**Background**

Parents and nurseries ask us for a toy play kitchen for children of 3 to 6. The children want to cook, bake, wash up, lay things away and learn the clock. It needs a hob, oven, microwave, cupboard, sink with tap, teaching clock and some cookware. It is all pretend, with no water and no electricity. It is sold flat and put together by an adult with hand tools.

**Goals**

- Worktop 450 to 550 mm above the floor.
- No more than 850 mm wide, 350 mm deep and 1,100 mm high, with everything in place.
- No flat-packed piece longer than 850 mm, to suit the parcel carton.
- No more than 15 kg with its cookware, so that one adult can carry it.
- Every door opens at least 80 degrees and lets go at a pull of 3 to 10 N. No door drops under its own weight.
- Knobs and clock hands turn right round and stay where they are set.

**Constraints**

- The worktop carries 250 N anywhere, a child leaning on it. Shelves carry 30 N.
- Knobs, pegs, handles and any rail stay on under a 90 N pull.
- Doors take 70 N at the handle, also when fully open. The tap takes 70 N at its top, and so does the top of the kitchen.
- It stands unanchored on a 10 degree slope. Fixing to a wall is allowed.
- Gaps round the shut doors are under 5 mm.
- EN 71 parts 1 to 3.
- 20,000 a year, at a factory cost of no more than 55 euros, boxed.

We are a toy and small-furniture maker with panel saws, routers, drilling, lathes, presses for veneer, a spray line and a packing hall. Regular suppliers do injection moulding, die casting, sheet metal, wire, textiles, print and furniture fittings.

**Design reasoning**

**What children do to it**

Four loads settle most sizes: 250 N on the worktop, 90 N on anything that can be gripped, 70 N on a door that is already fully open, and 70 N on the tap. The open door is the hard case, because its handle is a long lever and its stop a short one.

**A base, and a hutch that comes off**

The base has three bays side by side: a cupboard 214 mm wide, an oven of 248 and an open bay of 206 under the sink. With four 12 mm uprights that makes 716. The worktop is 760 long and lies at 496.

Microwave, pegs and clock go above. Uprights running from the floor to the top of the hutch would save a joint, but they would be 496 + 384 = 880 mm long, over the carton's 850. So the hutch is separate. A full-width hutch would need 218 mm more shelf, crest and back, about 0.6 kg. It therefore covers only the left 498 mm and leaves the sink open above.

**12 mm board**

Base and hutch hold about 1.25 m² of board. Going from 12 to 15 mm adds (0.98 × 750 + 0.27 × 450) × 0.003 = 2.6 kg, with the end panels in poplar, which the mass limit cannot take. A 9 mm board is thinner than the 10 mm deep holes for the barrel nuts. So it is 12 mm MDF, painted, which also costs less than solid beech and needs no edging.

The worktop is weakest at the 42 mm strip in front of the sink. With 250 N in the middle of the 206 span, 250 × 206 / 4 over 42 × 12² / 6 gives 13 MPa, against 20 or more for MDF. The partitions stand on the bottom panel, which spans 692. Alone it would see 250 × 692 / 4 over 280 × 12² / 6, about 6 MPa.

The doors are 12 mm plywood, because pivot pins and hinge screws in their edges would split MDF. The two end panels are poplar plywood, to save mass. Backs are 3 and 6 mm plywood in grooves and keep the carcass square.

**Joints an adult can close**

Ten M5 × 45 bolts with barrel nuts clamp the main edges to faces, and dowels help to locate the panels. Most other joints take 4 × 35 wood screws in pilot holes.

The hutch sides stand exactly over the left end and the right partition, so screws from below cannot reach them. Instead four bolts are screwed into the worktop from above, the hutch drops over them, and half a turn of each cam draws it down. The cams face outward, within reach.

**An oven door that must not fall**

The oven door hangs at its foot on two pins pressed into its edges. Its weight pulls with about 0.75 N m when level. A slotted stay with a 10 N friction brake acts 52 mm from the pivot there, so one stay holds 0.52 N m and the door would fall. Two hold 1.04. The slot ends also stop the door: 70 N at the handle, 275 mm out, puts about 190 N on each stay.

The heel is rounded about the pins. They lie 8 mm from the panel below and the heel reaches at most 6.4, so the gap there never closes on a finger.

**The other doors**

The microwave door uses the same pins upright and one stay under the top shelf, which stops it before it can lever on the hutch side. The cupboard door hangs on two steel butt hinges and swings 188 degrees until it meets the end panel. A stay there would cost more and stand in the cupboard's opening, but the finger gap at the hinges outweighs both.

Each door has a light magnetic catch of about 7 N. The catches stand about as far from the hinges as the handles do, so the pull is about 7 N on all three.

**Things that turn and stay put**

A knob screwed straight to the fascia either jams or works loose. So the screw clamps the knob to an 8 mm aluminium sleeve that turns in the board, and a felt washer squeezed to a fixed gap gives the drag. The clock uses the same idea twice, so each hand turns alone.

**Sink and tap**

The PP sink hangs by its rim and lifts out. The hollow ABS tap cannot leave a mould in one piece, so it is two halves, welded. One M5 screw draws a cap against felt under the worktop, so the spout swivels. With 70 N at the top, the 18 mm neck sees about 23 MPa, against some 40 for ABS. The screw sees 70 × 170 / 18.5 = 640 N.

**Cookware from few tools**

Frying pan and saucepan are the same 0.5 mm stainless pressing with different handles. Ladle, skimmer and turner share one wire handle. That saves tooling.

**Processes at 20,000 a year**

- Panels, doors and handles are routed. Inside corners keep the cutter's radius, and most edges that a child meets are rounded by 1.5 mm.
- Knobs, pegs, bottles and shakers are turned from beech.
- Sink, hob and tap are moulded with walls of mostly 2 mm and draft.
- Pans, lid and bowls are drawn, the turner is stamped, and the wire is bent and spot welded.
- The clear PET panes are die cut.
- Hinges, stays, catches, cams, pins, sleeves, felts, wall straps and screws are bought.

**Order of assembly**

The cupboard door, knobs, clock and pegs are fitted to their panels first. The right partition goes on the bottom, then the right end, plinth and fascia. Once on pins, the cupboard door goes on the bottom before the fascia, which is then lowered over the upper pin and needs a screw in place of its dowel in the right partition. The left partition traps the oven door. The left end follows, the oven shelf slides in from behind and the lower back drops in from above. Then come worktop, hutch, sink and tap, and last the hutch's straps are screwed to the wall.

**Check against the brief**

- Worktop height: met, 496 mm.
- Size: met, 774 × 307 × 990 over bracket, knobs, straps and clock.
- Longest piece: met, 760 mm.
- Mass: not shown yet. The estimate is 14.0 kg, only 7% under the 15 allowed. With MDF ends it would be just over 15.0 kg, a few grams too much. Both end panels are therefore poplar plywood, about 300 kg/m³ lighter than the MDF, which saves 2 × 0.28 × 0.484 × 0.012 × 300 = 0.98 kg. Plywood like the doors', only 70 kg/m³ lighter, would save 0.23 kg. The first kitchen must be weighed.
- Door opening: met, 90 degrees for oven and microwave, 188 for the cupboard, or 90 once it is on pins.
- Door pull: about 7 N, to be tested. No door drops: met by calculation, 1.04 against 0.75 N m.
- Knobs and hands: they turn right round. Drag is estimated at 0.04 to 0.09 N m for the knobs, to be tested. Whether the hands stay put must be tested too.
- Worktop 250 N: met by calculation, 13 MPa at the sink. Shelves 30 N: met by calculation, with 3.5 MPa in the thinnest, the oven shelf, where its front overhangs its grooves, against some 10 for thin plywood bent across its face grain, its weak way.
- Grips at 90 N: to be tested. Each handle shares the pull between two screws.
- Doors at 70 N: to be tested. The cupboard door is the weak one. Pushed past its stop, it pries on the end panel 13 mm from the hinge pin: 70 × 190 / 13 is about 1 kN, or 170 N a screw. On pins it spares the end panel while its stay holds, but with the handle 184 mm out that single stay sees 70 × 184 / 52 = 250 N.
- Tap at 70 N: to be tested, because of the 640 N on its screw.
- Top of the kitchen at 70 N: to be tested. Pulled forward at the clock's upper edge, with the straps' help left out of the sum, each rear cam bolt sees up to 70 × 494 / (2 × 80) = 216 N and has only 8 mm of thread in the worktop. I expect it to hold 300 N or more. The crest behind the clock is weaker: it tips on its front edge, and each of its four screws sees 70 × 122 / (4 × 6) = 360 N in the edge of the board.
- Slope: met. With the weight at mid-depth, its centre would have to be 140 / tan 10° = 790 mm up to tip. It is under 640: some 10 of the 14 kg lie below the worktop's 496 mm, and the rest below 990.
- Gaps: met, 2 mm or less. Finger safety at the cupboard's hinges is missed: the door's hinge edge is not rounded about its pin, so from inside it can still close on a finger. Before release it must hang on pins with a rounded heel, between the bottom and a fascia of plywood, with a stay on the bottom. Its stop at 90 degrees has still to be worked out. If the single stay gives way, the door runs on to about 106 degrees and pries on the end panel close to its pins, and a block there would trap fingers again. The model doesn't have the pins, heel, stay or plywood fascia.
- EN 71: to be tested.
- Cost: not costed. Parts, labour and box have still to be priced against the 55 euros. One thickness for the MDF panels, shared pressings and handles, and bought fittings serve it.

Unanchored and with the lighter ends, about 138 × 140 / 438 = 44 N on a knob tips the kitchen. The two 400 N wall straps are therefore part of the product, not an option.

design.py (build123d, millimetres) builds the pieces and their assembly, and ends with product, the parts list, where each made piece names the folder of its shop programs. Its other words: bodies: what moves as one, the first standing still; joins: how the copies of a body hold; joints: a tree, each at 0 in the pose drawn; stops: copies that meet at the end of a range; loops: pins that close a linkage; order: each copy with the way it comes from, and how far; show: about six seconds of the product at work; along: threaded on before the wire is fixed; carries: the load of its use; yearly: how many are made in a year; spec: the ratings, loads, sizes and flows of such a product. Part 1 of 2:

FILE: design.py
"""Flat-pack play kitchen: painted MDF carcass and hutch, three doors, knobs, clock, sink, tap and toy cookware."""
import math
from collections import namedtuple
from functools import cache

from build123d import *


# Board
T, THIN = 12, 6
EDGE_R = 1.5  # on the edges that a child meets
GAP = 2  # round the doors
GROOVE_DEEP, PLAY = 5, 0.5
TICK_W, TICK_DEEP = 1.5, 1

# Base
WIDTH, DEPTH, BASE_H = 716, 280, 484
PLINTH_H, PLINTH_Y, FOOT_W, ARCH_H, ARCH_RUN = 72, 4, 74, 31, 26
FLOOR_Z, FASCIA_Z = PLINTH_H + T, 392
LEFT_WALL_X, RIGHT_WALL_X = 226, 486
OVEN_X = LEFT_WALL_X + T
BAY_X = RIGHT_WALL_X + T
INNER_W, MAIN_W, OVEN_W, BAY_W = WIDTH - 2 * T, RIGHT_WALL_X - T, RIGHT_WALL_X - OVEN_X, WIDTH - T - BAY_X
BACK_T, BACK_Y = 3, 272
OVEN_SHELF_Y, OVEN_SHELF_Z, OVEN_SHELF_T = 25, 250, 4
INSIDE_D = BACK_Y - BACK_T / 2 - PLAY
NOTCH_W, NOTCH_D = 16, 70  # in the oven shelf, for the stays
RACK_Z, SLOT_L, SLOT_W, SLOT_PITCH, SLOTS = 278, 96, 7, 45, 5
TOP_W, TOP_LIP, TOP_Z = 760, 4, BASE_H + T
BRACKET_L, BRACKET_H, RAIL_Z = 54, 62, 412
RAIL_D, RAIL_OUT, RAIL_SEAT = 18, 30, 6

# Hutch
HUTCH_Y, HUTCH_H, SHELF_Z = 170, 384, 856
HUTCH_D, SHELF_TOP = DEPTH - HUTCH_Y, SHELF_Z + T
SPLASH_Y, SPLASH_Z = 268, 638
CREST_Y, CREST_H, CREST_R = 240, 96, 36
MICRO_X, MICRO_Z, KEYPAD_W = 246, 696, 66
MICRO_FLOOR = MICRO_Z + T
MICRO_H, MICRO_D = SHELF_Z - MICRO_FLOOR, SPLASH_Y - HUTCH_Y
CLOCK_X, CLOCK_Z, CLOCK_D = BAY_X / 2, 930, 120
HAND_T, HAND_W, HOUR_L, MINUTE_L, HOUR_AT, MINUTE_AT = 4, 16, 40, 48, 57, 197
PEG_X, PEG_PITCH, PEG_Z, SIDE_PEG_Z = 80, 56, 750, 729
PEG_D, PEG_L, PEG_NECK_D, PEG_NECK_AT = 18, 29, 10, 17
PEG_SEAT = 3  # depth of the socket that its foot is glued in
STRAP_Y, STRAP_PITCH, STRAP_W, STRAP_T, STRAP_EYE = 263, 380, 20, 1.5, 4

# Doors; a pinned door's heel is rounded about its pins, so that the gap there stays at 1.5 to 3 and nips no finger
PIVOT_IN, HEEL_R, PIVOT_WASHER_T = T / 2, 5, 1.5
STAY_EYE, STAY_STUD, STAY_OPEN = (60, 14), (100, 28), 90  # from the pivot: along the shut door, and rearward
STAY_W, STAY_T, STAY_PIN, STAY_Z, STAY_FOOT_Z, STAY_BASE_D = 11, 1.5, 4, 7.3, 12, 30
STAY_OUT = STAY_EYE[1] - T / 2
DOOR_Z, DOOR_H = FLOOR_Z + GAP, FASCIA_Z - FLOOR_Z - 2 * GAP
CUPBOARD_W, OVEN_DOOR_W = LEFT_WALL_X - T - 2 * GAP, OVEN_W - 2 * GAP
MICRO_DOOR_X, MICRO_DOOR_Z = MICRO_X + T + KEYPAD_W + GAP, MICRO_FLOOR + PIVOT_WASHER_T
MICRO_DOOR_W, MICRO_DOOR_H = RIGHT_WALL_X - GAP - MICRO_DOOR_X, SHELF_Z - GAP - MICRO_DOOR_Z
DOOR_MID, OVEN_MID, MICRO_MID = DOOR_Z + DOOR_H / 2, OVEN_X + OVEN_W / 2, MICRO_DOOR_Z + MICRO_DOOR_H / 2
WINDOWS = {"Oven": (OVEN_MID, 226, 154, 174, 10), "Microwave": (410, MICRO_MID, 90, 76, 14)}  # x, z, width, height, corner radius
PANE_T, PANE_LAP, PANE_R, PANE_HOLE = 1, 14, 5, 3.4
HANDLES = {"Cupboard": (204, DOOR_MID, 140, 90), "Oven": (OVEN_MID, 367, 126, 0), "Microwave": (344, MICRO_MID, 100, 90)}  # x, z, length, angle
HANDLE_W, HANDLE_OUT, HANDLE_SLOPE, HANDLE_SCREW_IN = 16, 20, 10, 22
HINGE_L, HINGE_T, KNUCKLE_D, HINGE_HOLE_YS, HINGE_PITCH = 50, 1.1, 4.6, (-17, 0, 17), 140
FIXED_LEAF, MOVING_LEAF = (21, 16), (12, 7)  # from the pin to the leaf's edge, and to its screws
CATCH_L, CATCH_MID, CATCH_EAR, CATCH_PITCH, STRIKE_T, STRIKE_PITCH = 32, 11, 4, 24, 1.2, 21
KNOB_D, KNOB_H, KNOB_Z = 44, 22, (FASCIA_Z + BASE_H) / 2
KNOBS = {72: 165, 318: 235, 426: 150}  # x: where the pointer stands, clockwise from the top
POINTER_AT, POINTER_R, POINTER_CORNER = 12, 2.2, 1

# Knobs, clock hands and the tap's lever: the screw seats tight on the end of a journal, and a squeezed felt washer gives the drag
JOURNAL_D, WASHER_T, FELT_T, FELT_GAP = 8, 1, 3, 2
SLIP_T, KNOB_GAP, CLOCK_SEAT_D, CLOCK_SEAT = 0.5, 2.5, 12.5, 2  # the clock's first washer is let into the dial
KNOB_SLEEVE_L, CLOCK_SLEEVE_L = SLIP_T + T + KNOB_GAP, HAND_T + FELT_GAP

# Mouldings
WALL, DRAFT = 2, 1
HOB_X, HOB_Y, HOB_W, HOB_D, HOB_H = 140, 102, 242, 130, 4
BURNER_D, BURNER_H, BURNER_PITCH = 108, 12, 114
SINK_X, SINK_Y, BOWL_W, BOWL_D, BOWL_R, BOWL_DEEP, SINK_RIM = BAY_X + BAY_W / 2, 119, 158, 160, 24, 68, 10
TAP_X, TAP_Y, TAP_SWING = 593, 238, 7
SPOUT_D, SPOUT_R, SPOUT_Z, SPOUT_END, AERATOR_D = 20, 33, 137, 68, 21.5
BARREL_D, BARREL_L, BARREL_Z = 31, 29, 34
LEVER_T, LEVER_L, LEVER_TURN = 12, 27, 90
JOURNAL_L, STOP_R, STOP_ARC = WALL + FELT_GAP, 11, 60
TAP_HOLE, SPIGOT_D, SPIGOT_L, SPIGOT_FLATS, SPIGOT_DRAFT = 17, 16.8, 18, 13, 0.6
TAP_NUT_Z, TAP_LEDGE, TAP_NUT_AF, TAP_NUT_H, TAP_SCREW_HOLE = -10.5, 3.5, 8, 6.2, 5.5  # for ISO 7040 M5
CAP_D, CAP_H, CAP_WALL, TAP_FELT_T, TAP_FELT_GAP = 40, 9, 3, 1.5, 1.2
RIDGE_W, RIDGE_H = 0.6, 0.4  # the energy director of the tap's ultrasonic weld
WEB_Y, WEB_T, WEB_H = 7.5, 1.6, 36
TAP_PINS = [(0, 70), (-SPOUT_R, SPOUT_Z + SPOUT_R), (-2 * SPOUT_R, 100)]

# Accessories
SHEETS = {"Pan": 0.5, "Lid": 0.8, "Ladle bowl": 1, "Skimmer dish": 1, "Turner blade": 1.2}
PAN_R, PAN_H, RIM_R, CURL_R = 49, 31, 54, 1.2
LID_H, LID_HOLE = 15, 3.4
LID_KNOB_D, LID_KNOB_H, LID_KNOB_THREAD = 16, 17, 7
LOOP_WIRE, LOOP_Z = 2.5, 25
STEM_T, STEM_W, STEM_Z, STEM_FOOT, STEM_L, STEM_RISE = 1.5, 10, 19, 10, 96, 46
GRIP_W, GRIP_T, GRIP_FROM, GRIP_L = 14, 5.5, 20, 78
KEY_D, KEY_XS = 4, (55, 85)  # holes that the grip is moulded through
FRYING_TURN, SAUCE_TURN, EAR_TURN = -81, 35, -50
WIRE, EYE_R, WIRE_L, TAB_W, TAB_L = 2, 9, 126, 10, 8
LADLE_R, LADLE_DEEP, SKIMMER_R, SKIMMER_DEEP, SKIMMER_HOLE = 21, 13, 25, 5, 3.2
SKIMMER_HOLES = [(0, 0), *[(r * math.cos(math.tau * k / n), r * math.sin(math.tau * k / n)) for r, n in ((9, 6), (17.5, 12)) for k in range(n)]]
TURNER_L, TURNER_SLOT_L, TURNER_SLOT_W = 52, 10, 4
TURNER_SLOTS = [(x, y) for x in (-7.5, 0, 7.5) for y in (-12, -26, -40)]
JAR_R, JAR_Y, BOTTLE_H, BOTTLE_XS, SHAKER_H, SHAKER_XS = 18, 200, 114, (88, 144), 68, (367, 427)
BOARD_W, BOARD_L, BOARD_EYE, BOARD_AT, BOARD_TURN, PLATE_D = 132, 184, (-48, -62), (397, 114), -13, 104
KNIFE_L, KNIFE_EYE, BLADE_X, BLADE_Y, BEVEL_H, BEVEL_ANGLE = 156, 16, 20, 72, 2, 30

LEFT, RIGHT, FRONT, REAR, DOWN, UP = (-1, 0, 0), (1, 0, 0), (0, -1, 0), (0, 1, 0), (0, 0, -1), (0, 0, 1)
STANDING, HANGING = (Align.CENTER, Align.CENTER, Align.MIN), (Align.CENTER, Align.CENTER, Align.MAX)


def upright(x, y, z):
    return Pos(x, y, z) * Plane.YZ.location


def facing(x, y, z):
    return Pos(x, y, z) * Plane.XZ.location


def toward(way, *at):
    return Plane(at, z_dir=way).location


# Each routed piece is drawn lying flat; this is where it stands.
PLACE = {
    "Left end": upright(0, 0, 0),
    "Right end": upright(WIDTH - T, 0, 0),
    "Left partition": upright(LEFT_WALL_X, 0, FLOOR_Z),
    "Right partition": upright(RIGHT_WALL_X, 0, FLOOR_Z),
    "Bottom": Pos(T, 0, PLINTH_H),
    "Plinth": facing(WIDTH / 2, PLINTH_Y + T, 0),
    "Fascia": facing(T, T, FASCIA_Z),
    "Plate shelf": Pos(BAY_X, 0, RACK_Z),
    "Worktop": Pos(0, 0, BASE_H),
    "Towel bracket": facing(WIDTH, 2 * T, RAIL_Z),
    "Left hutch side": upright(0, HUTCH_Y, TOP_Z),
    "Right hutch side": upright(RIGHT_WALL_X, HUTCH_Y, TOP_Z),
    "Hutch back": facing(T - GROOVE_DEEP + PLAY, SPLASH_Y + THIN, SPLASH_Z),
    "Top shelf": Pos(T, HUTCH_Y, SHELF_Z),
    "Crest": facing(T, CREST_Y + T, SHELF_TOP),
    "Clock dial": facing(CLOCK_X, CREST_Y, CLOCK_Z),
    "Microwave floor": Pos(MICRO_X, HUTCH_Y, MICRO_Z),
    "Microwave wall": upright(MICRO_X, HUTCH_Y, MICRO_FLOOR),
    "Keypad panel": facing(MICRO_X + T, HUTCH_Y + T, MICRO_FLOOR),
    "Cupboard door": facing(T + GAP, T, DOOR_Z),
    "Oven door": facing(OVEN_X + GAP, T, DOOR_Z),
    "Microwave door": facing(MICRO_DOOR_X, HUTCH_Y + T, MICRO_DOOR_Z),
}
DOOR_Y = {"Cupboard": 0, "Oven": 0, "Microwave": HUTCH_Y}
for door, (x, z, _, angle) in HANDLES.items():
    PLACE[f"{door} handle"] = Pos(x, DOOR_Y[door], z) * Rot(0, angle, 0) * Pos(0, 0, -HANDLE_W / 2)

HINGES = [Plane((T, T / 2 - MOVING_LEAF[1], DOOR_MID + s * HINGE_PITCH / 2), FRONT, RIGHT).location for s in (1, -1)]
SHUT = Pos(0, 0, KNUCKLE_D) * Rot(0, 180, 0)  # the moving leaf, folded over the fixed one
CATCHES = {
    "Cupboard": ("Left partition", Plane((LEFT_WALL_X, T + STRIKE_T, DOOR_MID), UP, LEFT).location),
    "Oven": ("Right partition", Plane((RIGHT_WALL_X, T + STRIKE_T, FASCIA_Z - CATCH_L), UP, LEFT).location),
    "Microwave": ("Top shelf", Plane((MICRO_DOOR_X + 20, HUTCH_Y + T + STRIKE_T, SHELF_Z), LEFT, DOWN).location),
}
OVEN_PIVOT = (T / 2, DOOR_Z + PIVOT_IN)
MICRO_PIVOT = (RIGHT_WALL_X - GAP - PIVOT_IN, HUTCH_Y + T / 2)
PEGS = [facing(PEG_X + k * PEG_PITCH, SPLASH_Y + PEG_SEAT, PEG_Z) for k in range(3)] + [upright(BAY_X - PEG_SEAT, HUTCH_Y + HUTCH_D / 2, SIDE_PEG_Z)]
STRAPS = [Pos(CLOCK_X + s * STRAP_PITCH / 2, STRAP_Y, SHELF_TOP) * Rot(0, 0, 90) for s in (-1, 1)]
BURNERS = [Pos(HOB_X + s * BURNER_PITCH / 2, HOB_Y, TOP_Z) for s in (-1, 1)]
Stay = namedtuple("Stay", "door panel bracket arm stud")


def stay(door, panel, pivot, along, inward):
    """A flap stay lies on the panel that holds one of the door's pins."""
    eye, stud = [Vector(pivot) + Vector(along) * a + Vector(REAR) * b for a, b in (STAY_EYE, STAY_STUD)]
    across = Vector(REAR).cross(Vector(inward))
    return Stay(f"{door} door", panel, *[Plane(at, x, inward).location for at, x in ((eye, across), (eye, stud - eye), (stud, across))])


STAYS = [
    stay("Oven", "Left partition", (OVEN_X, *OVEN_PIVOT), UP, RIGHT),
    stay("Oven", "Right partition", (RIGHT_WALL_X, *OVEN_PIVOT), UP, LEFT),
    stay("Microwave", "Top shelf", (*MICRO_PIVOT, SHELF_Z), LEFT, DOWN),
]

# Fasteners: diameter, length, hole in the near piece, countersink, pilot hole
KINDS = {
    "Bolt": (5, 45, 5.5, 11.2, 6),
    "Panel screw": (4, 35, 4.5, 8, 2.8),
    "Handle screw": (3.5, 25, 4, 7, 2.5),
    "Hinge screw": (3, 10, 3.3, 0, 2),
    "Edge screw": (3, 16, 3.3, 0, 2),
    "Small screw": (2.9, 9.5, 3.4, 0, 2),
    "Fitting screw": (3.5, 13, 4, 0, 2.5),
    "Pan-head screw": (3.5, 19, 4, 0, 2.5),
    "Knob screw": (4.2, 32, JOURNAL_D + PLAY, 0, 3),
    "Cam": (5, 30, 3.5, 0, 7),  # its bolt is screwed into the near piece
    "Dowel": (6, 30, 6, 0, 6.1),
    "Pivot pin": (5, 30, 5.5, 0, 4.9),
}
NUT_D, NUT_L, NUT_IN, BOTTOM_NUT_IN, DOWEL_IN = 10, 10, 25, 20, 7.5
CAM_D, CAM_H, CAM_IN, CAM_TRACK, CAM_HEAD, CAM_NECK, CAM_THREAD = 15, 9.5, 24, 4.5, 6.5, 4, 8  # 15 mm cam fitting for 12 mm board
BASE_YS, SCREW_YS, HUTCH_YS, MICRO_YS, TOP_YS = (50, 230), (70, 210), (195, 250), (195, 243), (62, 230)
PAIR, BRACKET_PAIR, DIAL_PAIR, CREST_PITCH, SPLASH_IN = 16, 12, 32, 126, 70  # pairs: from their middle
MID = T / 2
ENDS = [("Left end", LEFT, T), ("Right end", RIGHT, WIDTH - T)]
FASCIA_ENDS = [ENDS[0], ("Right partition", RIGHT, RIGHT_WALL_X)]
HUTCH_SIDES = [("Left hutch side", LEFT, T), ("Right hutch side", RIGHT, RIGHT_WALL_X)]
Fixing = namedtuple("Fixing", "kind near far place grip face")


def row(kind, near, far, way, points, grip=T, face=None):
    """Fasteners through `grip` of the near piece into the far one. The points lie on the far piece; the heads face `way`, barrel nuts and cams `face`."""
    return [Fixing(kind, near, far, toward(way, *point), grip, face) for point in points]


def spots(place, points):
    return [(place * Pos(point)).position for point in points]


def pane_holes(door):
    w, h = WINDOWS[door][2:4]
    return [(i * (w + PANE_LAP) / 2, j * (h + PANE_LAP) / 2, 0) for i in (-1, 0, 1) for j in (-1, 0, 1) if (i or j if door == "Oven" else i and j)]


def pane_place(door):
    x, z = WINDOWS[door][:2]
    return facing(x, DOOR_Y[door] + T + PANE_T, z)


def carcass_fixings():
    for end, way, x in ENDS:
        yield from row("Bolt", end, "Bottom", way, [(x, y, PLINTH_H + MID) for y in BASE_YS], face=UP)
        yield from row("Dowel", end, "Bottom", way, [(x, DEPTH / 2, PLINTH_H + MID)], DOWEL_IN)
        yield from row("Panel screw", end, "Plinth", way, [(x, PLINTH_Y + MID, PLINTH_H * 2 / 3)])
        yield from row("Dowel", end, "Plinth", way, [(x, PLINTH_Y + MID, PLINTH_H / 4)], DOWEL_IN)
    for end, way, x in FASCIA_ENDS:
        yield from row("Panel screw", end, "Fascia", way, [(x, MID, KNOB_Z - PAIR)])
        yield from row("Dowel", end, "Fascia", way, [(x, MID, KNOB_Z + PAIR)], DOWEL_IN)
        yield from row("Bolt", "Worktop", end, UP, [(x + way[0] * MID, y, BASE_H) for y in TOP_YS], face=way)
    for wall, x in (("Left partition", LEFT_WALL_X), ("Right partition", RIGHT_WALL_X)):
        yield from row("Panel screw", "Bottom", wall, DOWN, [(x + MID, y, FLOOR_Z) for y in SCREW_YS])
    yield from row("Dowel", "Bottom", "Right partition", DOWN, [(RIGHT_WALL_X + MID, DEPTH / 2, FLOOR_Z)], DOWEL_IN)
    for wall, way, x in (("Right partition", LEFT, BAY_X), ENDS[1]):
        yield from row("Panel screw", wall, "Plate shelf", way, [(x, y, RACK_Z + MID) for y in SCREW_YS])
    yield from row("Bolt", "Worktop", "Right end", UP, [(WIDTH - MID, y, BASE_H) for y in TOP_YS], face=LEFT)
    yield from row("Dowel", "Worktop", "Left partition", UP, [(LEFT_WALL_X + MID, DEPTH / 2, BASE_H)], DOWEL_IN)
    yield from row("Panel screw", "Right end", "Towel bracket", LEFT, [(WIDTH, y, RAIL_Z + z) for y in (T + MID, DEPTH - T - MID) for z in (-BRACKET_PAIR, BRACKET_PAIR)])
    yield from row("Pan-head screw", "Worktop", "Hob", DOWN, [burner.position for burner in BURNERS])
    yield from row("Knob screw", "Fascia", "Knob", REAR, [(x, 0, KNOB_Z) for x in KNOBS])


def hutch_fixings():
    for side, way, x in HUTCH_SIDES:
        yield from row("Cam", "Worktop", side, DOWN, [(x + way[0] * MID, y, TOP_Z) for y in HUTCH_YS], CAM_THREAD, way)
        yield from row("Panel screw", side, "Top shelf", way, [(x, y, SHELF_Z + MID) for y in HUTCH_YS])
    yield from row("Panel screw", "Right hutch side", "Microwave floor", RIGHT, [(RIGHT_WALL_X, y, MICRO_Z + MID) for y in MICRO_YS])
    for shelf, way, z in (("Top shelf", UP, SHELF_Z), ("Microwave floor", DOWN, MICRO_FLOOR)):
        yield from row("Panel screw", shelf, "Microwave wall", way, [(MICRO_X + MID, y, z) for y in MICRO_YS])
        yield from row("Dowel", shelf, "Keypad panel", way, [(MICRO_X + T + KEYPAD_W / 2 + x, HUTCH_Y + MID, z) for x in (-PAIR, PAIR)], DOWEL_IN)
    yield from row("Panel screw", "Top shelf", "Crest", DOWN, [(CLOCK_X + (k - 1.5) * CREST_PITCH, CREST_Y + MID, SHELF_TOP) for k in range(4)])
    yield from row("Pan-head screw", "Crest", "Clock dial", REAR, [(CLOCK_X + x, CREST_Y, CLOCK_Z) for x in (-DIAL_PAIR, DIAL_PAIR)])
    yield from row("Panel screw", "Hutch back", "Microwave floor", REAR, [(x, SPLASH_Y, MICRO_Z + MID) for x in (MICRO_X + SPLASH_IN, RIGHT_WALL_X - SPLASH_IN)], THIN)
    yield from row("Handle screw", "Hutch back", "Peg", REAR, [peg.position for peg in PEGS[:3]], THIN - PEG_SEAT)
    yield from row("Handle screw", "Right hutch side", "Peg", LEFT, [PEGS[3].position], T - PEG_SEAT)
    yield from row("Fitting screw", "Wall strap", "Top shelf", UP, [strap.position for strap in STRAPS], STRAP_EYE)


def door_fixings():
    for door, (panel, catch) in CATCHES.items():
        reach = HANDLES[door][2] / 2 - HANDLE_SCREW_IN
        yield from row("Handle screw", f"{door} door", f"{door} handle", REAR, spots(PLACE[f"{door} handle"], [(s * reach, 0, HANDLE_W / 2) for s in (-1, 1)]))
        yield from row("Fitting screw", "Catch", panel, Plane(catch).z_dir, spots(catch, [(s * CATCH_PITCH / 2, 7, 0) for s in (-1, 1)]), CATCH_EAR)
        yield from row("Hinge screw", "Strike", f"{door} door", REAR, spots(catch, [(s * STRIKE_PITCH / 2, -STRIKE_T, CATCH_MID) for s in (-1, 1)]), STRIKE_T + 0.3)
    for door in WINDOWS:
        yield from row("Small screw", "Pane", f"{door} door", REAR, spots(pane_place(door) * Pos(0, 0, PANE_T), pane_holes(door)), PANE_T)
    for hinge in HINGES:
        for kind, panel, way, (_, x), z in (("Hinge screw", "Left end", RIGHT, FIXED_LEAF, 0), ("Edge screw", "Cupboard door", LEFT, MOVING_LEAF, KNUCKLE_D)):
            yield from row(kind, "Hinge", panel, way, spots(hinge, [(-x, y, z) for y in HINGE_HOLE_YS]), HINGE_T + 0.25)
    for door, panel, bracket, _, stud in STAYS:
        pair = (-STRIKE_PITCH / 2, STRIKE_PITCH / 2)
        yield from row("Hinge screw", "Stay bracket", door, REAR, spots(bracket, [(x, -STAY_OUT, STAY_FOOT_Z) for x in pair]), STRIKE_T + 0.3)
        yield from row("Hinge screw", "Stay stud", panel, Plane(stud).z_dir, spots(stud, [(0, y, 0) for y in pair]), STRIKE_T + 0.3)
    yield from row("Pivot pin", "Left partition", "Oven door", LEFT, [(OVEN_X + GAP, *OVEN_PIVOT)], GAP)
    yield from row("Pivot pin", "Right partition", "Oven door", RIGHT, [(RIGHT_WALL_X - GAP, *OVEN_PIVOT)], GAP)
    yield from row("Pivot pin", "Top shelf", "Microwave door", UP, [(*MICRO_PIVOT, SHELF_Z - GAP)], GAP)
    yield from row("Pivot pin", "Microwave floor", "Microwave door", DOWN, [(*MICRO_PIVOT, MICRO_DOOR_Z)], PIVOT_WASHER_T)


FIXINGS = [*carcass_fixings(), *hutch_fixings(), *door_fixings()]
PIN_OUT = 9  # of the door
CLOCK_HOLE = 4.5

def nut_place(f):
    """A barrel nut or cam lies in a blind hole in a face of the far panel; x runs along its bolt."""
    depth = CAM_IN if f.kind == "Cam" else BOTTOM_NUT_IN if f.far == "Bottom" else NUT_IN
    return Plane((f.place * Pos(0, 0, -depth)).position, Plane(f.place).z_dir, f.face).location * Pos(0, 0, MID)

def holes(name):
    """The holes of a routed piece, as it lies: mouth, diameter, depth, countersink."""
    found = []
    for f in FIXINGS:
        _, length, clear, sink, pilot = KINDS[f.kind]
        if f.near == name and f.kind in ("Dowel", "Cam"):
            found.append((f.place * Rot(180, 0, 0), clear, f.grip + PLAY, 0))
        elif f.near == name and f.kind == "Pivot pin":
            found.append((f.place * Pos(0, 0, f.grip) * Rot(180, 0, 0), clear, PIN_OUT - f.grip + 2 * PLAY, 0))
        elif f.near == name and f.far == "Peg":
            found += [(f.place * Pos(0, 0, f.grip), clear, f.grip + PEG_SEAT, sink), (f.place * Pos(0, 0, -PEG_SEAT) * Rot(180, 0, 0), PEG_D, PEG_SEAT, 0)]
        elif f.near == name:
            found.append((f.place * Pos(0, 0, f.grip), clear, f.grip, sink))
        if f.far == name:
            found.append((f.place, pilot, length - PIN_OUT if f.kind == "Pivot pin" else length - f.grip + (2 if length > 15 else PLAY), 0))
        if f.far == name and f.face:
            found.append((nut_place(f), *((CAM_D, CAM_H) if f.kind == "Cam" else (NUT_D + 0.2, NUT_L)), 0))
    if name in ("Crest", "Clock dial"):
        found.append((facing(CLOCK_X, PLACE[name].position.Y - T, CLOCK_Z), CLOCK_HOLE, T, 0))
    if name == "Clock dial":
        found.append((facing(CLOCK_X, CREST_Y - T, CLOCK_Z), CLOCK_SEAT_D, CLOCK_SEAT, 0))
    if name == "Towel bracket":  # the rear bracket is the front one turned over
        found = found[:2] + [(toward(REAR, WIDTH + RAIL_OUT, 2 * T, RAIL_Z), RAIL_D + PLAY, RAIL_SEAT, 0)]
    return [(PLACE[name].inverse() * mouth, *sizes) for mouth, *sizes in found]


def ticks(x, y, angles, inner, outer):
    return [(PolarLine(Vector(x, y, T) + Vector(0, inner).rotate(Axis.Z, -a), outer - inner, 90 - a), TICK_W, TICK_DEEP) for a in angles]


def groove(start, end, z, board):
    return Line((*start, z), (*end, z)), board + PLAY, GROOVE_DEEP


def oven_groove(z):  # open at the rear, where the shelf slides in
    return groove((OVEN_SHELF_Y + NOTCH_D, OVEN_SHELF_Z - FLOOR_Z), (DEPTH, OVEN_SHELF_Z - FLOOR_Z), z, OVEN_SHELF_T)


def hutch_groove(z):
    return groove((MICRO_D + THIN / 2, SPLASH_Z - TOP_Z), (MICRO_D + THIN / 2, SHELF_Z - TOP_Z), z, THIN)


TIMER, *CONTROLS = [(x - T, KNOB_Z - FASCIA_Z) for x in KNOBS]
GROOVES = {  # centre line on the face, width, depth
    "Left end": [groove((BACK_Y, FLOOR_Z - GROOVE_DEEP), (BACK_Y, BASE_H), T, BACK_T)],
    "Left partition": [oven_groove(T)],
    "Right partition": [oven_groove(0), groove((BACK_Y, 0), (BACK_Y, BASE_H - FLOOR_Z), 0, BACK_T)],
    "Bottom": [groove((0, BACK_Y), (MAIN_W + GROOVE_DEEP, BACK_Y), T, BACK_T)],
    "Left hutch side": [hutch_groove(T)],
    "Right hutch side": [hutch_groove(0)],
    "Clock dial": ticks(0, 0, range(0, 360, 30), 38, 44),
    "Fascia": ticks(*TIMER, range(0, 360, 45), 30, 34) + [tick for at in CONTROLS for tick in ticks(*at, (0, 90, 180), 29, 34)]
    + [(CenterArc((*at, T), 30, start, 70), TICK_W, TICK_DEEP) for at in CONTROLS for start in (10, -80)],
}


# ---- Routed pieces ----
def slab(w, h, t=T):
    Box(w, h, t, align=Align.MIN)


def round_edges(side=None, radius=EDGE_R):
    """Rounds the outline on both faces: all of it, or only where it is lowest along `side`."""
    rim = ShapeList(edge for group in (0, -1) for face in faces().group_by(Axis.Z)[group] for edge in face.edges())
    fillet(rim.group_by(side)[0] if side else rim, radius)


def rout_and_drill(name):
    for path, width, depth in GROOVES.get(name, []):
        with BuildSketch(Plane(path @ 0.5, path % 0.5, UP)) as slot:
            if path.geom_type == GeomType.LINE:
                SlotCenterToCenter(path.length, width)
            else:
                SlotArc(Plane(path @ 0.5, path % 0.5, UP).to_local_coords(path), width)
        extrude(slot.sketch, depth, both=True, mode=Mode.SUBTRACT)
    for mouth, d, depth, sink in holes(name):
        with Locations(mouth):
            if sink:
                CounterSinkHole(d / 2, sink / 2, depth, 90)
            else:
                Hole(d / 2, depth)


def plain_panel(name, w, h, front=None, t=T):
    with BuildPart() as panel:
        slab(w, h, t)
        if front:
            round_edges(front)
        rout_and_drill(name)
    return panel.part


def make_left_end():
    return plain_panel("Left end", DEPTH, BASE_H, Axis.X)


def make_right_end():
    return plain_panel("Right end", DEPTH, BASE_H, Axis.X)


def make_right_partition():
    return plain_panel("Right partition", DEPTH, BASE_H - FLOOR_Z, Axis.X)


def make_left_partition():
    with BuildPart() as wall:
        with BuildSketch():
            Rectangle(INSIDE_D, BASE_H - FLOOR_Z, align=Align.MIN)
            with Locations((0, BASE_H - FLOOR_Z)):  # notch for the fascia
                RectangleRounded(2 * (T + 4), 2 * (BASE_H - FASCIA_Z), 4, mode=Mode.SUBTRACT)
        extrude(amount=T)
        round_edges(Axis.X)
        rout_and_drill("Left partition")
    return wall.part


def make_bottom():
    return plain_panel("Bottom", INNER_W, DEPTH, Axis.Y)


def make_plinth():
    half = INNER_W / 2 - FOOT_W
    with BuildPart() as plinth:
        with BuildSketch():
            Rectangle(INNER_W, PLINTH_H, align=(Align.CENTER, Align.MIN))
            Polygon((-half, 0), (half, 0), (half - ARCH_RUN, ARCH_H), (ARCH_RUN - half, ARCH_H), align=None, mode=Mode.SUBTRACT)
            fillet(vertices().group_by(Axis.Y)[1], 30)
            fillet(vertices().group_by(Axis.Y)[0].sort_by(Axis.X)[1:3], 8)
        extrude(amount=T)
        rout_and_drill("Plinth")
    return plinth.part


def make_fascia():
    return plain_panel("Fascia", MAIN_W, BASE_H - FASCIA_Z)


def make_plate_shelf():
    with BuildPart() as shelf:
        slab(BAY_W, DEPTH)
        round_edges(Axis.Y)
        with BuildSketch():
            with Locations((BAY_W / 2, DEPTH / 2)), GridLocations(0, SLOT_PITCH, 1, SLOTS):
                SlotOverall(SLOT_L, SLOT_W)
        extrude(amount=T, mode=Mode.SUBTRACT)
        rout_and_drill("Plate shelf")
    return shelf.part


def make_oven_shelf():
    width = OVEN_W + 2 * (GROOVE_DEEP - PLAY)
    with BuildPart() as shelf:
        with BuildSketch():
            Rectangle(width, INSIDE_D - OVEN_SHELF_Y, align=Align.MIN)
            with Locations((0, 0), (width, 0)):
                RectangleRounded(2 * NOTCH_W, 2 * NOTCH_D, 4, mode=Mode.SUBTRACT)
        extrude(amount=OVEN_SHELF_T)
    return shelf.part


def make_lower_back():
    with BuildPart() as back:
        slab(MAIN_W + 2 * (GROOVE_DEEP - PLAY), BASE_H - FLOOR_Z + GROOVE_DEEP - PLAY, BACK_T)
    return back.part


def make_worktop():
    with BuildPart() as top:
        with BuildSketch():
            with Locations((-TOP_LIP, -TOP_LIP)):
                Rectangle(TOP_W, DEPTH + TOP_LIP, align=Align.MIN)
            fillet(vertices().group_by(Axis.X)[-1], 24)
            fillet(vertices().group_by(Axis.X)[0], TOP_LIP)
        extrude(amount=T)
        round_edges()
        with BuildSketch():
            with Locations((SINK_X, SINK_Y)):
                RectangleRounded(BOWL_W + 2, BOWL_D + 2, BOWL_R + 1)
            with Locations((TAP_X, TAP_Y)):
                Circle(TAP_HOLE / 2)
        extrude(amount=T, mode=Mode.SUBTRACT)
        rout_and_drill("Worktop")
    return top.part


def make_towel_bracket():
    with BuildPart() as bracket:
        with BuildSketch():
            SlotOverall(2 * BRACKET_L, BRACKET_H)
            split(bisect_by=Plane.YZ)
        extrude(amount=T)
        fillet([edge for edge in edges().filter_by(Plane.XY) if edge.center().X > 0], EDGE_R)
        rout_and_drill("Towel bracket")
    return bracket.part


RAIL_L = DEPTH - 4 * T + 2 * (RAIL_SEAT - PLAY)


def make_towel_rail():
    with BuildPart() as rail:
        Cylinder(RAIL_D / 2, RAIL_L)
    return rail.part


def hutch_side(name):
    with BuildPart() as side:
        slab(HUTCH_D, HUTCH_H)
        fillet(edges().filter_by(Axis.Z).group_by(Axis.Y)[-1], 8)
        fillet([edge for edge in edges().filter_by(Plane.XY) if edge.center().Y > 0], EDGE_R)
        rout_and_drill(name)
    return side.part


def make_left_hutch_side():
    return hutch_side("Left hutch side")


def make_right_hutch_side():
    return hutch_side("Right hutch side")


def make_hutch_back():
    return plain_panel("Hutch back", MAIN_W + 2 * (GROOVE_DEEP - PLAY), SHELF_Z - SPLASH_Z, t=THIN)


def make_top_shelf():
    return plain_panel("Top shelf", MAIN_W, HUTCH_D, Axis.Y)


def make_crest():
    with BuildPart() as crest:
        slab(MAIN_W, CREST_H)
        fillet(edges().filter_by(Axis.Z).group_by(Axis.Y)[-1], CREST_R)
        fillet([edge for edge in edges().filter_by(Plane.XY) if edge.center().Y > 0], EDGE_R)
        rout_and_drill("Crest")
    return crest.part


def make_microwave_floor():
    return plain_panel("Microwave floor", RIGHT_WALL_X - MICRO_X, MICRO_D, Axis.Y)


def make_microwave_wall():
    return plain_panel("Microwave wall", MICRO_D, MICRO_H, Axis.X)


def make_keypad_panel():
    return plain_panel("Keypad panel", KEYPAD_W, MICRO_H)


def make_cupboard_door():
    with BuildPart() as door:
        slab(CUPBOARD_W, DOOR_H)
        round_edges()
        with BuildSketch():  # recesses for the hinges
            with Locations((KNUCKLE_D - GAP - 4, DOOR_H / 2)), GridLocations(0, HINGE_PITCH, 1, 2):
                SlotCenterToCenter(HINGE_L, 8, rotation=90)
        extrude(amount=T, mode=Mode.SUBTRACT)
        rout_and_drill("Cupboard door")
    return door.part


HEELS = {"Oven door": ((0, 0, 0), (OVEN_DOOR_W, 0, 0)), "Microwave door": ((MICRO_DOOR_W, 0, 0), (MICRO_DOOR_W, MICRO_DOOR_H, 0))}


def window_door(name, w, h):
    x, z, *window = WINDOWS[name]
    corner = PLACE[f"{name} door"].position
    with BuildPart() as heeled:
        slab(w, h)
        fillet(edges().sort_by_distance(Edge.make_line(*HEELS[f"{name} door"]) @ 0.5)[:2], HEEL_R)
    with BuildPart() as door:
        with BuildSketch():
            Rectangle(w, h, align=Align.MIN)
            with Locations((x - corner.X, z - corner.Z)):
                RectangleRounded(*window, mode=Mode.SUBTRACT)
        extrude(amount=T)
        round_edges()
        add(heeled.part, mode=Mode.INTERSECT)
        rout_and_drill(f"{name} door")
    return door.part


def make_oven_door():
    return window_door("Oven", OVEN_DOOR_W, DOOR_H)


def make_microwave_door():
    return window_door("Microwave", MICRO_DOOR_W, MICRO_DOOR_H)


def handle(door):
    half = HANDLES[door][2] / 2
    with BuildPart() as bar:
        with BuildSketch():
            Polygon((-half, 0), (HANDLE_SLOPE - half, -HANDLE_OUT), (half - HANDLE_SLOPE, -HANDLE_OUT), (half, 0), align=None)
            fillet(vertices().group_by(Axis.Y)[0], 6)
        extrude(amount=HANDLE_W)
        fillet([edge for edge in edges().filter_by(Plane.XY) if edge.center().Y < -1], EDGE_R)
        rout_and_drill(f"{door} handle")
    return bar.part


def make_cupboard_handle():
    return handle("Cupboard")


def make_oven_handle():
    return handle("Oven")


def make_microwave_handle():
    return handle("Microwave")


def make_clock_dial():
    with BuildPart() as dial:
        with BuildSketch():
            Circle(CLOCK_D / 2)
        extrude(amount=T)
        round_edges()
        rout_and_drill("Clock dial")
    return dial.part


def clock_hand(length):
    half = HAND_W / 2
    with BuildPart() as hand:
        with BuildSketch():
            Polygon((-half, 0), (half, 0), (half, length - 7), (0, length + 2), (-half, length - 7), align=None)
            fillet(vertices().sort_by(Axis.Y)[2:], 4)
            Circle(half)
            Circle((JOURNAL_D + PLAY) / 2, mode=Mode.SUBTRACT)
        extrude(amount=HAND_T)
    return hand.part


def make_hour_hand():
    return clock_hand(HOUR_L)


def make_minute_hand():
    return clock_hand(MINUTE_L)


def make_cutting_board():
    with BuildPart() as board:
        with BuildSketch():
            RectangleRounded(BOARD_W, BOARD_L, 20)
            with Locations(BOARD_EYE):
                Circle(7, mode=Mode.SUBTRACT)
        extrude(amount=THIN)
        round_edges()
    return board.part


def make_plate():
    with BuildPart() as plate:
        with BuildSketch():
            Circle(PLATE_D / 2)
        extrude(amount=THIN)
        round_edges()
    return plate.part


def make_knife():
    """A blunt toy knife, drawn about its eye."""
    run = BEVEL_H / math.tan(math.radians(BEVEL_ANGLE))
    with BuildPart() as knife:
        with BuildSketch():
            with BuildLine():
                FilletPolyline((BLADE_X, -BLADE_Y), (BLADE_X, -KNIFE_L), (-15, -KNIFE_L), (-15, 15), (15, 15), (15, -14), (7, -24), (7, -BLADE_Y),
                               radius=(5, 5, 29, 14, 14, 10, 10, 5), close=True)
            make_face()
            Circle(KNIFE_EYE / 2, mode=Mode.SUBTRACT)
        extrude(amount=THIN)
        round_edges()
        with BuildSketch(Plane.XZ):
            Polygon((BLADE_X - run, 0), (BLADE_X, 0), (BLADE_X, BEVEL_H), align=None)
            Polygon((BLADE_X - run, THIN), (BLADE_X, THIN - BEVEL_H), (BLADE_X, THIN), align=None)
        extrude(amount=KNIFE_L, mode=Mode.SUBTRACT)
    return knife.part


def pane(door):
    w, h = WINDOWS[door][2:4]
    with BuildPart() as sheet:
        with BuildSketch():
            RectangleRounded(w + 2 * PANE_LAP, h + 2 * PANE_LAP, PANE_R)
            with Locations(pane_holes(door)):
                Circle(PANE_HOLE / 2, mode=Mode.SUBTRACT)
        extrude(amount=PANE_T)
    return sheet.part


def make_oven_pane():
    return pane("Oven")


def make_microwave_pane():
    return pane("Microwave")


# ---- Turned pieces ----
def contour(*corners):
    """A line in the XZ plane through corners (r, z), or (r, z, radius) where they are rounded."""
    with BuildLine(Plane.XZ) as line:
        FilletPolyline([c[:2] for c in corners], radius=[c[2] if len(c) > 2 else 0 for c in corners[1:-1]])
    return line.wire()


def revolve_contour(line, mode=Mode.ADD):
    a, b = line @ 0, line @ 1
    back = [b, Vector(0, 0, b.Z), Vector(0, 0, a.Z), a]
    revolve(Face(Wire([*line.edges(), *[Edge.make_line(p, q) for p, q in zip(back, back[1:]) if p != q]])), Axis.Z, mode=mode)


CONTOURS = {  # from the free end to the foot
    "Knob": contour((0, KNOB_H), (KNOB_D / 2 - 1, KNOB_H, 4), (KNOB_D / 2, 0)),
    "Peg": contour((0, PEG_L), (7, PEG_L, 4), (7, 23.5, 2), (PEG_NECK_D / 2, 21, 1), (PEG_NECK_D / 2, 12, 2), (PEG_D / 2 - 0.05, 8, 2), (PEG_D / 2 - 0.05, 0)),
    "Bottle": contour((0, BOTTLE_H), (10, BOTTLE_H, 2.5), (10, 100, 1), (9, 98.5, 1), (9.5, 90, 40), (JAR_R, 58, 60), (JAR_R, 2, 2), (JAR_R - 1, 0)),
    "Shaker": contour((0, SHAKER_H), (JAR_R - 2.5, SHAKER_H, 15), (JAR_R - 2.5, 48), (JAR_R, 48, 2), (JAR_R, 2, 2), (JAR_R - 1, 0)),
    "Lid knob": contour((0, LID_KNOB_H), (LID_KNOB_D / 2, LID_KNOB_H, 2.5), (LID_KNOB_D / 2, 13, 1), (4.5, 8, 3), (4.5, 4, 2), (6.5, 1), (6.5, 0)),
}
KNOB_PILOT, PEG_PILOT = 18, 24  # depths


def make_knob():
    with BuildPart() as knob:
        revolve_contour(CONTOURS["Knob"])
        with BuildSketch(Plane.XY.offset(KNOB_H)):
            with Locations((0, POINTER_AT)):
                RegularPolygon(POINTER_R, 3, rotation=90)
            offset(amount=POINTER_CORNER)
        extrude(amount=-TICK_DEEP, mode=Mode.SUBTRACT)
        Hole(KINDS["Knob screw"][4] / 2, KNOB_PILOT)
    return knob.part


def make_peg():
    with BuildPart() as peg:
        revolve_contour(CONTOURS["Peg"])
        Hole(KINDS["Handle screw"][4] / 2, PEG_PILOT)
    return peg.part


def make_bottle():
    with BuildPart() as bottle:
        revolve_contour(CONTOURS["Bottle"])
    return bottle.part


def make_shaker():
    with BuildPart() as shaker:
        revolve_contour(CONTOURS["Shaker"])
    return shaker.part


def make_lid_knob():
    with BuildPart() as knob:
        revolve_contour(CONTOURS["Lid knob"])
        Hole(1.5, LID_KNOB_THREAD)  # M3
    return knob.part


# ---- Mouldings: each has a body, and all but the grip have the same body less a wall as their hollow ----
@cache
def hob_body(wall=0):
    with BuildPart() as body:
        with BuildSketch():
            RectangleRounded(HOB_W - 2 * wall, HOB_D - 2 * wall, 8 - wall)
        extrude(amount=HOB_H - wall, taper=2)
        with GridLocations(BURNER_PITCH, 0, 2, 1):
            Cone(BURNER_D / 2 - wall, BURNER_D / 2 - wall - 1, BURNER_H - wall, align=STANDING)
        fillet(edges().group_by(Axis.Z)[-1], 2.5 - wall)
        if not wall:
            fillet(faces().filter_by(Plane.XY).sort_by(Axis.Z)[1].outer_wire().edges(), 1.5)
    return body.part


def make_hob():
    with BuildPart() as hob:
        add(hob_body())
        add(hob_body(WALL), mode=Mode.SUBTRACT)
        with GridLocations(BURNER_PITCH, 0, 2, 1):  # screw bosses
            Cone(3.5, 3.7, BURNER_H - WALL, align=STANDING)
            Hole(1.4, BURNER_H - WALL - 1)
    return hob.part


@cache
def bowl_body(wall=0):
    with BuildPart() as body:
        with BuildSketch():
            RectangleRounded(BOWL_W - 2 * wall, BOWL_D - 2 * wall, BOWL_R - wall)
        extrude(amount=wall - BOWL_DEEP, taper=3)
        fillet(edges().group_by(Axis.Z)[0], 14 - wall)
    return body.part


def make_sink():
    with BuildPart() as sink:
        with BuildSketch():
            RectangleRounded(BOWL_W + 2 * SINK_RIM, BOWL_D + 2 * SINK_RIM, BOWL_R + 2)
            RectangleRounded(BOWL_W - 2 * WALL, BOWL_D - 2 * WALL, BOWL_R - WALL, mode=Mode.SUBTRACT)
        extrude(amount=WALL + 0.5)
        fillet(edges().group_by(Axis.Z)[-1], WALL)
        add(bowl_body() - bowl_body(WALL))
    return sink.part


@cache
def tap_body(wall=0):
    neck, stout = SPIGOT_D / 2, 1.75 * wall  # neck and shoulders carry a push on the spout
    tip = neck - SPIGOT_L * math.tan(math.radians(SPIGOT_DRAFT))
    outside = contour((0, 55), (18, 53, 4), (18, 16, 4), (9, 15, 1), (9, 4, 1), (18.5, 2.8, 2), (18.5, 0), (neck, 0),
                      (tip, 0.5 - SPIGOT_L), (tip - 0.5, -SPIGOT_L))
    inside = contour((0, 55 - stout), (18 - wall, 53 - stout, 1.5), (18 - wall, 16 + stout, 1.5), (9 - stout, 15 + stout),
                     (neck - stout, 0), (neck - stout, -SPIGOT_L))
    with BuildPart() as body:
        with BuildLine(Plane.YZ):
            Line((0, BARREL_Z), (0, SPOUT_Z))
            CenterArc((-SPOUT_R, SPOUT_Z), SPOUT_R, 0, 180)
            Line((-2 * SPOUT_R, SPOUT_Z), (-2 * SPOUT_R, SPOUT_END))
        with BuildSketch(Plane.XY.offset(BARREL_Z)):
            Circle(SPOUT_D / 2 - wall)
        sweep()
        revolve_contour(inside if wall else outside)
        with Locations(upright(0, 0, BARREL_Z)):
            Cone(BARREL_D / 2 - wall + 0.6, BARREL_D / 2 - wall, BARREL_L - wall, align=STANDING)
        with BuildSketch(Plane.XY.offset(-T - 0.5)):  # flats that drive the cap
            with GridLocations(SPIGOT_FLATS + 10 - 1.5 * wall, 0, 2, 1):
                Rectangle(10, SPIGOT_D)
        extrude(amount=-SPIGOT_L, taper=-SPIGOT_DRAFT, mode=Mode.SUBTRACT)
        if not wall:
            with Locations((0, -2 * SPOUT_R, SPOUT_END)):  # aerator
                Cylinder(AERATOR_D / 2, 20, align=STANDING)
    return body.part


def stop_arc(width, short=0, turn=0):
    SlotArc(Edge.make_circle(STOP_R, start_angle=90 - STOP_ARC / 2 + short, end_angle=90 + STOP_ARC / 2 - short + turn), width)


def lever_openings():
    """The lever's bearing in the end of the barrel, and the slot whose ends stop it."""
    with BuildPart() as openings:
        with BuildSketch(Plane(upright(BARREL_L, 0, BARREL_Z))):
            Circle(JOURNAL_D / 2 + 0.2)
            stop_arc(WALL + 0.6, 1.4, LEVER_TURN)
        extrude(amount=-WALL - 0.4)
    return openings.part


def nut_cage():
    """Shuts the lock nut into the spigot."""
    with BuildPart() as cage:
        with Locations((0, 0, TAP_NUT_Z - TAP_LEDGE)):
            Cylinder(SPIGOT_FLATS / 2 - 1, TAP_LEDGE + TAP_NUT_H + WALL, align=STANDING)
        with BuildSketch(Plane.XY.offset(TAP_NUT_Z)):
            RegularPolygon(TAP_NUT_AF / 2 + 0.1, 6, major_radius=False)
        extrude(amount=TAP_NUT_H + 0.2, mode=Mode.SUBTRACT)
        Hole(TAP_SCREW_HOLE / 2)
    return cage.part

def weld_ridges():
    """They run along the middle of the joint face, and melt into the right half."""
    wall = tap_body() - tap_body(WALL)
    seams = [edge for edge in section(tap_body(WALL / 2), Plane.YZ, mode=Mode.PRIVATE).edges() if edge.length > 5 and wall.is_inside(edge @ 0.5)]
    with BuildPart() as ridges:
        for seam in (edge.trim(0.05, 0.95) for edge in seams):
            with BuildSketch(Plane(seam @ 0, RIGHT, seam % 0)):
                Polygon((0, -RIDGE_W / 2), (RIDGE_H, 0), (0, RIDGE_W / 2), align=None)
            sweep(path=seam)
    return ridges.part


def tap_half(side):
    with BuildPart() as half:
        with BuildSketch(Plane.YZ):  # webs that tie the spout to the neck
            with Locations((0, BARREL_Z)), GridLocations(2 * WEB_Y, 0, 2, 1):
                Rectangle(WEB_T, WEB_H)
        extrude(amount=side * BARREL_L, taper=-0.6)
        add(tap_body(WALL / 2), mode=Mode.INTERSECT)
        add(tap_body() - tap_body(WALL))
        add(nut_cage())
        split(bisect_by=Plane.YZ, keep=Keep.TOP if side > 0 else Keep.BOTTOM)
        with Locations([toward((side, 0, 0), 0, y, z) for y, z in TAP_PINS]):  # posts that locate the halves
            Cone(1.7, 1.9, SPOUT_D / 2 - 1, align=STANDING)
            if side > 0:
                Hole(0.9, 3.5)
            else:
                Cylinder(0.8, 2.5, align=HANGING)
        if side > 0:
            add(lever_openings(), mode=Mode.SUBTRACT)
        else:
            add(weld_ridges())
    return half.part


def make_tap_left():
    return tap_half(-1)


def make_tap_right():
    return tap_half(1)


@cache
def cap_body(wall=0):
    """The cap under the worktop, from the face that bears on its felt."""
    with BuildPart() as body:
        with BuildSketch():
            Circle(SPIGOT_D / 2 + CAP_WALL - wall)
            Rectangle(SPIGOT_FLATS + 0.2 + 2 * (CAP_WALL - wall), CAP_D, mode=Mode.INTERSECT)
        extrude(amount=CAP_H - wall, taper=SPIGOT_DRAFT)
        if not wall:
            Cone(CAP_D / 2, CAP_D / 2 - 0.1, CAP_WALL, align=STANDING)
            fillet([edge for group in edges().filter_by(Plane.XY).group_by(Axis.Z)[1:] for edge in group], 1)
    return body.part


def make_tap_cap():
    with BuildPart() as cap:
        add(cap_body())
        add(cap_body(CAP_WALL), mode=Mode.SUBTRACT)
        Hole(TAP_SCREW_HOLE / 2)
    return cap.part


@cache
def lever_body(wall=0):
    with BuildPart() as body:
        with BuildSketch():
            Circle(BARREL_D / 2 + 0.5 - wall)
            with Locations((0, LEVER_L / 2)):
                SlotOverall(LEVER_L - 2 * wall, 11 - 2 * wall, rotation=90)
        extrude(amount=LEVER_T - wall, taper=DRAFT)
        if not wall:
            fillet(edges().group_by(Axis.Z)[-1], 2)
    return body.part


def make_tap_lever():
    with BuildPart() as lever:
        add(lever_body())
        add(lever_body(WALL), mode=Mode.SUBTRACT)
        ceiling = Plane.XY.offset(LEVER_T - WALL)
        with BuildSketch(ceiling):  # the stop
            stop_arc(WALL + 0.2)
        extrude(amount=-LEVER_T, taper=0.55)
        with BuildSketch(ceiling):  # ribs that tie journal and stop to the skirt
            with PolarLocations(BARREL_D / 4 + 1, 2, 90 - STOP_ARC / 2, 2 * STOP_ARC):
                Rectangle(BARREL_D / 2 - 3, 1.5)
        extrude(amount=WALL + PLAY - LEVER_T, taper=0.55)
        with Locations((0, 0, -JOURNAL_L)):  # journal
            Cone(JOURNAL_D / 2, JOURNAL_D / 2 + 0.13, LEVER_T - WALL + JOURNAL_L, align=STANDING)
            Cone(1.46, 1.33, LEVER_T - WALL + JOURNAL_L, align=STANDING, mode=Mode.SUBTRACT)
    return lever.part


# ---- Cookware ----
def skin(line, thickness):
    """The sheet that lies to one side of a line in the XZ plane."""
    flat = Plane.XZ.to_local_coords(line)
    return Plane.XZ * Face(flat.offset_2d(thickness, side=Side.LEFT))


PRESSINGS = {  # the underside, from the middle to the rim
    "Pan": contour((0, 0), (PAN_R, 0, 8), (PAN_R, PAN_H - SHEETS["Pan"], 2.5), (RIM_R, PAN_H - SHEETS["Pan"])),
    "Lid": contour((0, LID_H), (16, LID_H, 50), (34, 9, 30), (46.5, -3.5, 2.5), (50.5, 0, 2.5), (RIM_R, 0)),
    "Ladle bowl": contour((0, -LADLE_DEEP), (13, -LADLE_DEEP, 14), (LADLE_R - 1.8, 0, 1.5), (LADLE_R, 0)),
    "Skimmer dish": contour((0, -SKIMMER_DEEP), (12, -SKIMMER_DEEP, 45), (SKIMMER_R - 1.5, 0, 3), (SKIMMER_R, 0)),
}


def pressing(name):
    return revolve(skin(PRESSINGS[name], SHEETS[name]), Axis.Z)


def make_pan():
    half = SHEETS["Pan"] / 2
    with BuildPart() as pan:
        pressing("Pan")
        with BuildSketch(Plane.XZ):  # rolled rim
            with Locations((RIM_R, PAN_H - half - CURL_R)):
                Circle(CURL_R + half)
                Circle(CURL_R - half, mode=Mode.SUBTRACT)
                Rectangle(2 * CURL_R, 2 * CURL_R, align=(Align.MAX, Align.MIN), mode=Mode.SUBTRACT)
        revolve(axis=Axis.Z)
    return pan.part


def make_lid():
    with BuildPart() as lid:
        pressing("Lid")
        Hole(LID_HOLE / 2)
    return lid.part


def utensil_bowl(name, radius, pierced=()):
    with BuildPart() as bowl:
        pressing(name)
        with BuildSketch():  # the tab that the wire is welded to
            with Locations((0, radius)):
                RectangleRounded(TAB_W, 2 * TAB_L, 1.5)
            Circle(radius - 0.3, mode=Mode.SUBTRACT)
        extrude(amount=SHEETS[name])
        if pierced:
            with Locations(pierced):
                Hole(SKIMMER_HOLE / 2)
    return bowl.part


def make_ladle_bowl():
    return utensil_bowl("Ladle bowl", LADLE_R)


def make_skimmer_dish():
    return utensil_bowl("Skimmer dish", SKIMMER_R, SKIMMER_HOLES)


TURNER_HALF = [(TAB_W / 2, TAB_L, 1.5), (TAB_W / 2, 0, 1.5), (13, 0, 3), (16.5, -TURNER_L, 3)]
TURNER_OUTLINE = [(-x, y, r) for x, y, r in TURNER_HALF] + TURNER_HALF[::-1]


def make_turner_blade():
    with BuildPart() as blade:
        with BuildSketch():
            with BuildLine():
                FilletPolyline([c[:2] for c in TURNER_OUTLINE], radius=[c[2] for c in TURNER_OUTLINE], close=True)
            make_face()
            with Locations(TURNER_SLOTS):
                SlotOverall(TURNER_SLOT_L, TURNER_SLOT_W, rotation=90, mode=Mode.SUBTRACT)
        extrude(amount=SHEETS["Turner blade"])
    return blade.part


def pan_loop(half, reach, corner):
    """A wire loop whose two legs lie upright on the pan's wall."""
    x = math.sqrt((PAN_R + LOOP_WIRE / 2) ** 2 - half ** 2)
    side = [(x, half, LOOP_Z - 12), (x, half, LOOP_Z), (reach, half, LOOP_Z)]
    return FilletPolyline(side + [(x, -y, z) for x, y, z in side[::-1]], radius=(4, corner, corner, 4)).wire()


def utensil_loop():
    """Drawn about the middle of its eye."""
    leg = FilletPolyline((2, EYE_R - WIRE_L), (2, -85), (EYE_R, -62), (EYE_R, 0), radius=10)
    return Wire([*leg.edges(), CenterArc((0, 0), EYE_R, 0, 180).edge(), *mirror(leg, Plane.YZ).edges()])


WIRES = {"Frying pan handle": (pan_loop(10, 108, 8), LOOP_WIRE), "Saucepan ear": (pan_loop(20, 68, 12), LOOP_WIRE), "Utensil handle": (utensil_loop(), WIRE)}


def bent_wire(name):
    path, d = WIRES[name]
    with BuildPart() as wire:
        with BuildSketch(Plane(path @ 0, z_dir=path % 0)):
            Circle(d / 2)
        sweep(path=path)
    return wire.part


def make_frying_pan_handle():
    return bent_wire("Frying pan handle")


def make_saucepan_ear():
    return bent_wire("Saucepan ear")


def make_utensil_handle():
    return bent_wire("Utensil handle")


STEM_BEND_R = 2


def make_handle_stem():
    """Its blade lies along x from the knee; the foot is bent down to lie on the pan."""
    foot = Vector(-STEM_FOOT, 0).rotate(Axis.Z, 90 - STEM_RISE)
    with BuildPart() as stem:
        extrude(skin(contour((foot.X, foot.Y), (0, 0, STEM_BEND_R), (STEM_L, 0)), STEM_T), STEM_W / 2, both=True)
        with Locations([(x, 0) for x in KEY_XS]):
            Hole(KEY_D / 2)
    return stem.part


@cache
def grip_body():
    with BuildPart() as body:
        with BuildSketch(Plane.XY.offset(STEM_T / 2)):
            with Locations((GRIP_FROM + GRIP_L / 2, 0)):
                RectangleRounded(GRIP_L, GRIP_W, 2.4)
        extrude(amount=GRIP_T / 2, both=True, taper=3)
        fillet(edges().group_by(Axis.Z)[0] + edges().group_by(Axis.Z)[-1], 1.5)
    return body.part


def make_handle_grip():
    with BuildPart() as grip:
        add(grip_body())
        add(make_handle_stem(), mode=Mode.SUBTRACT)
    return grip.part
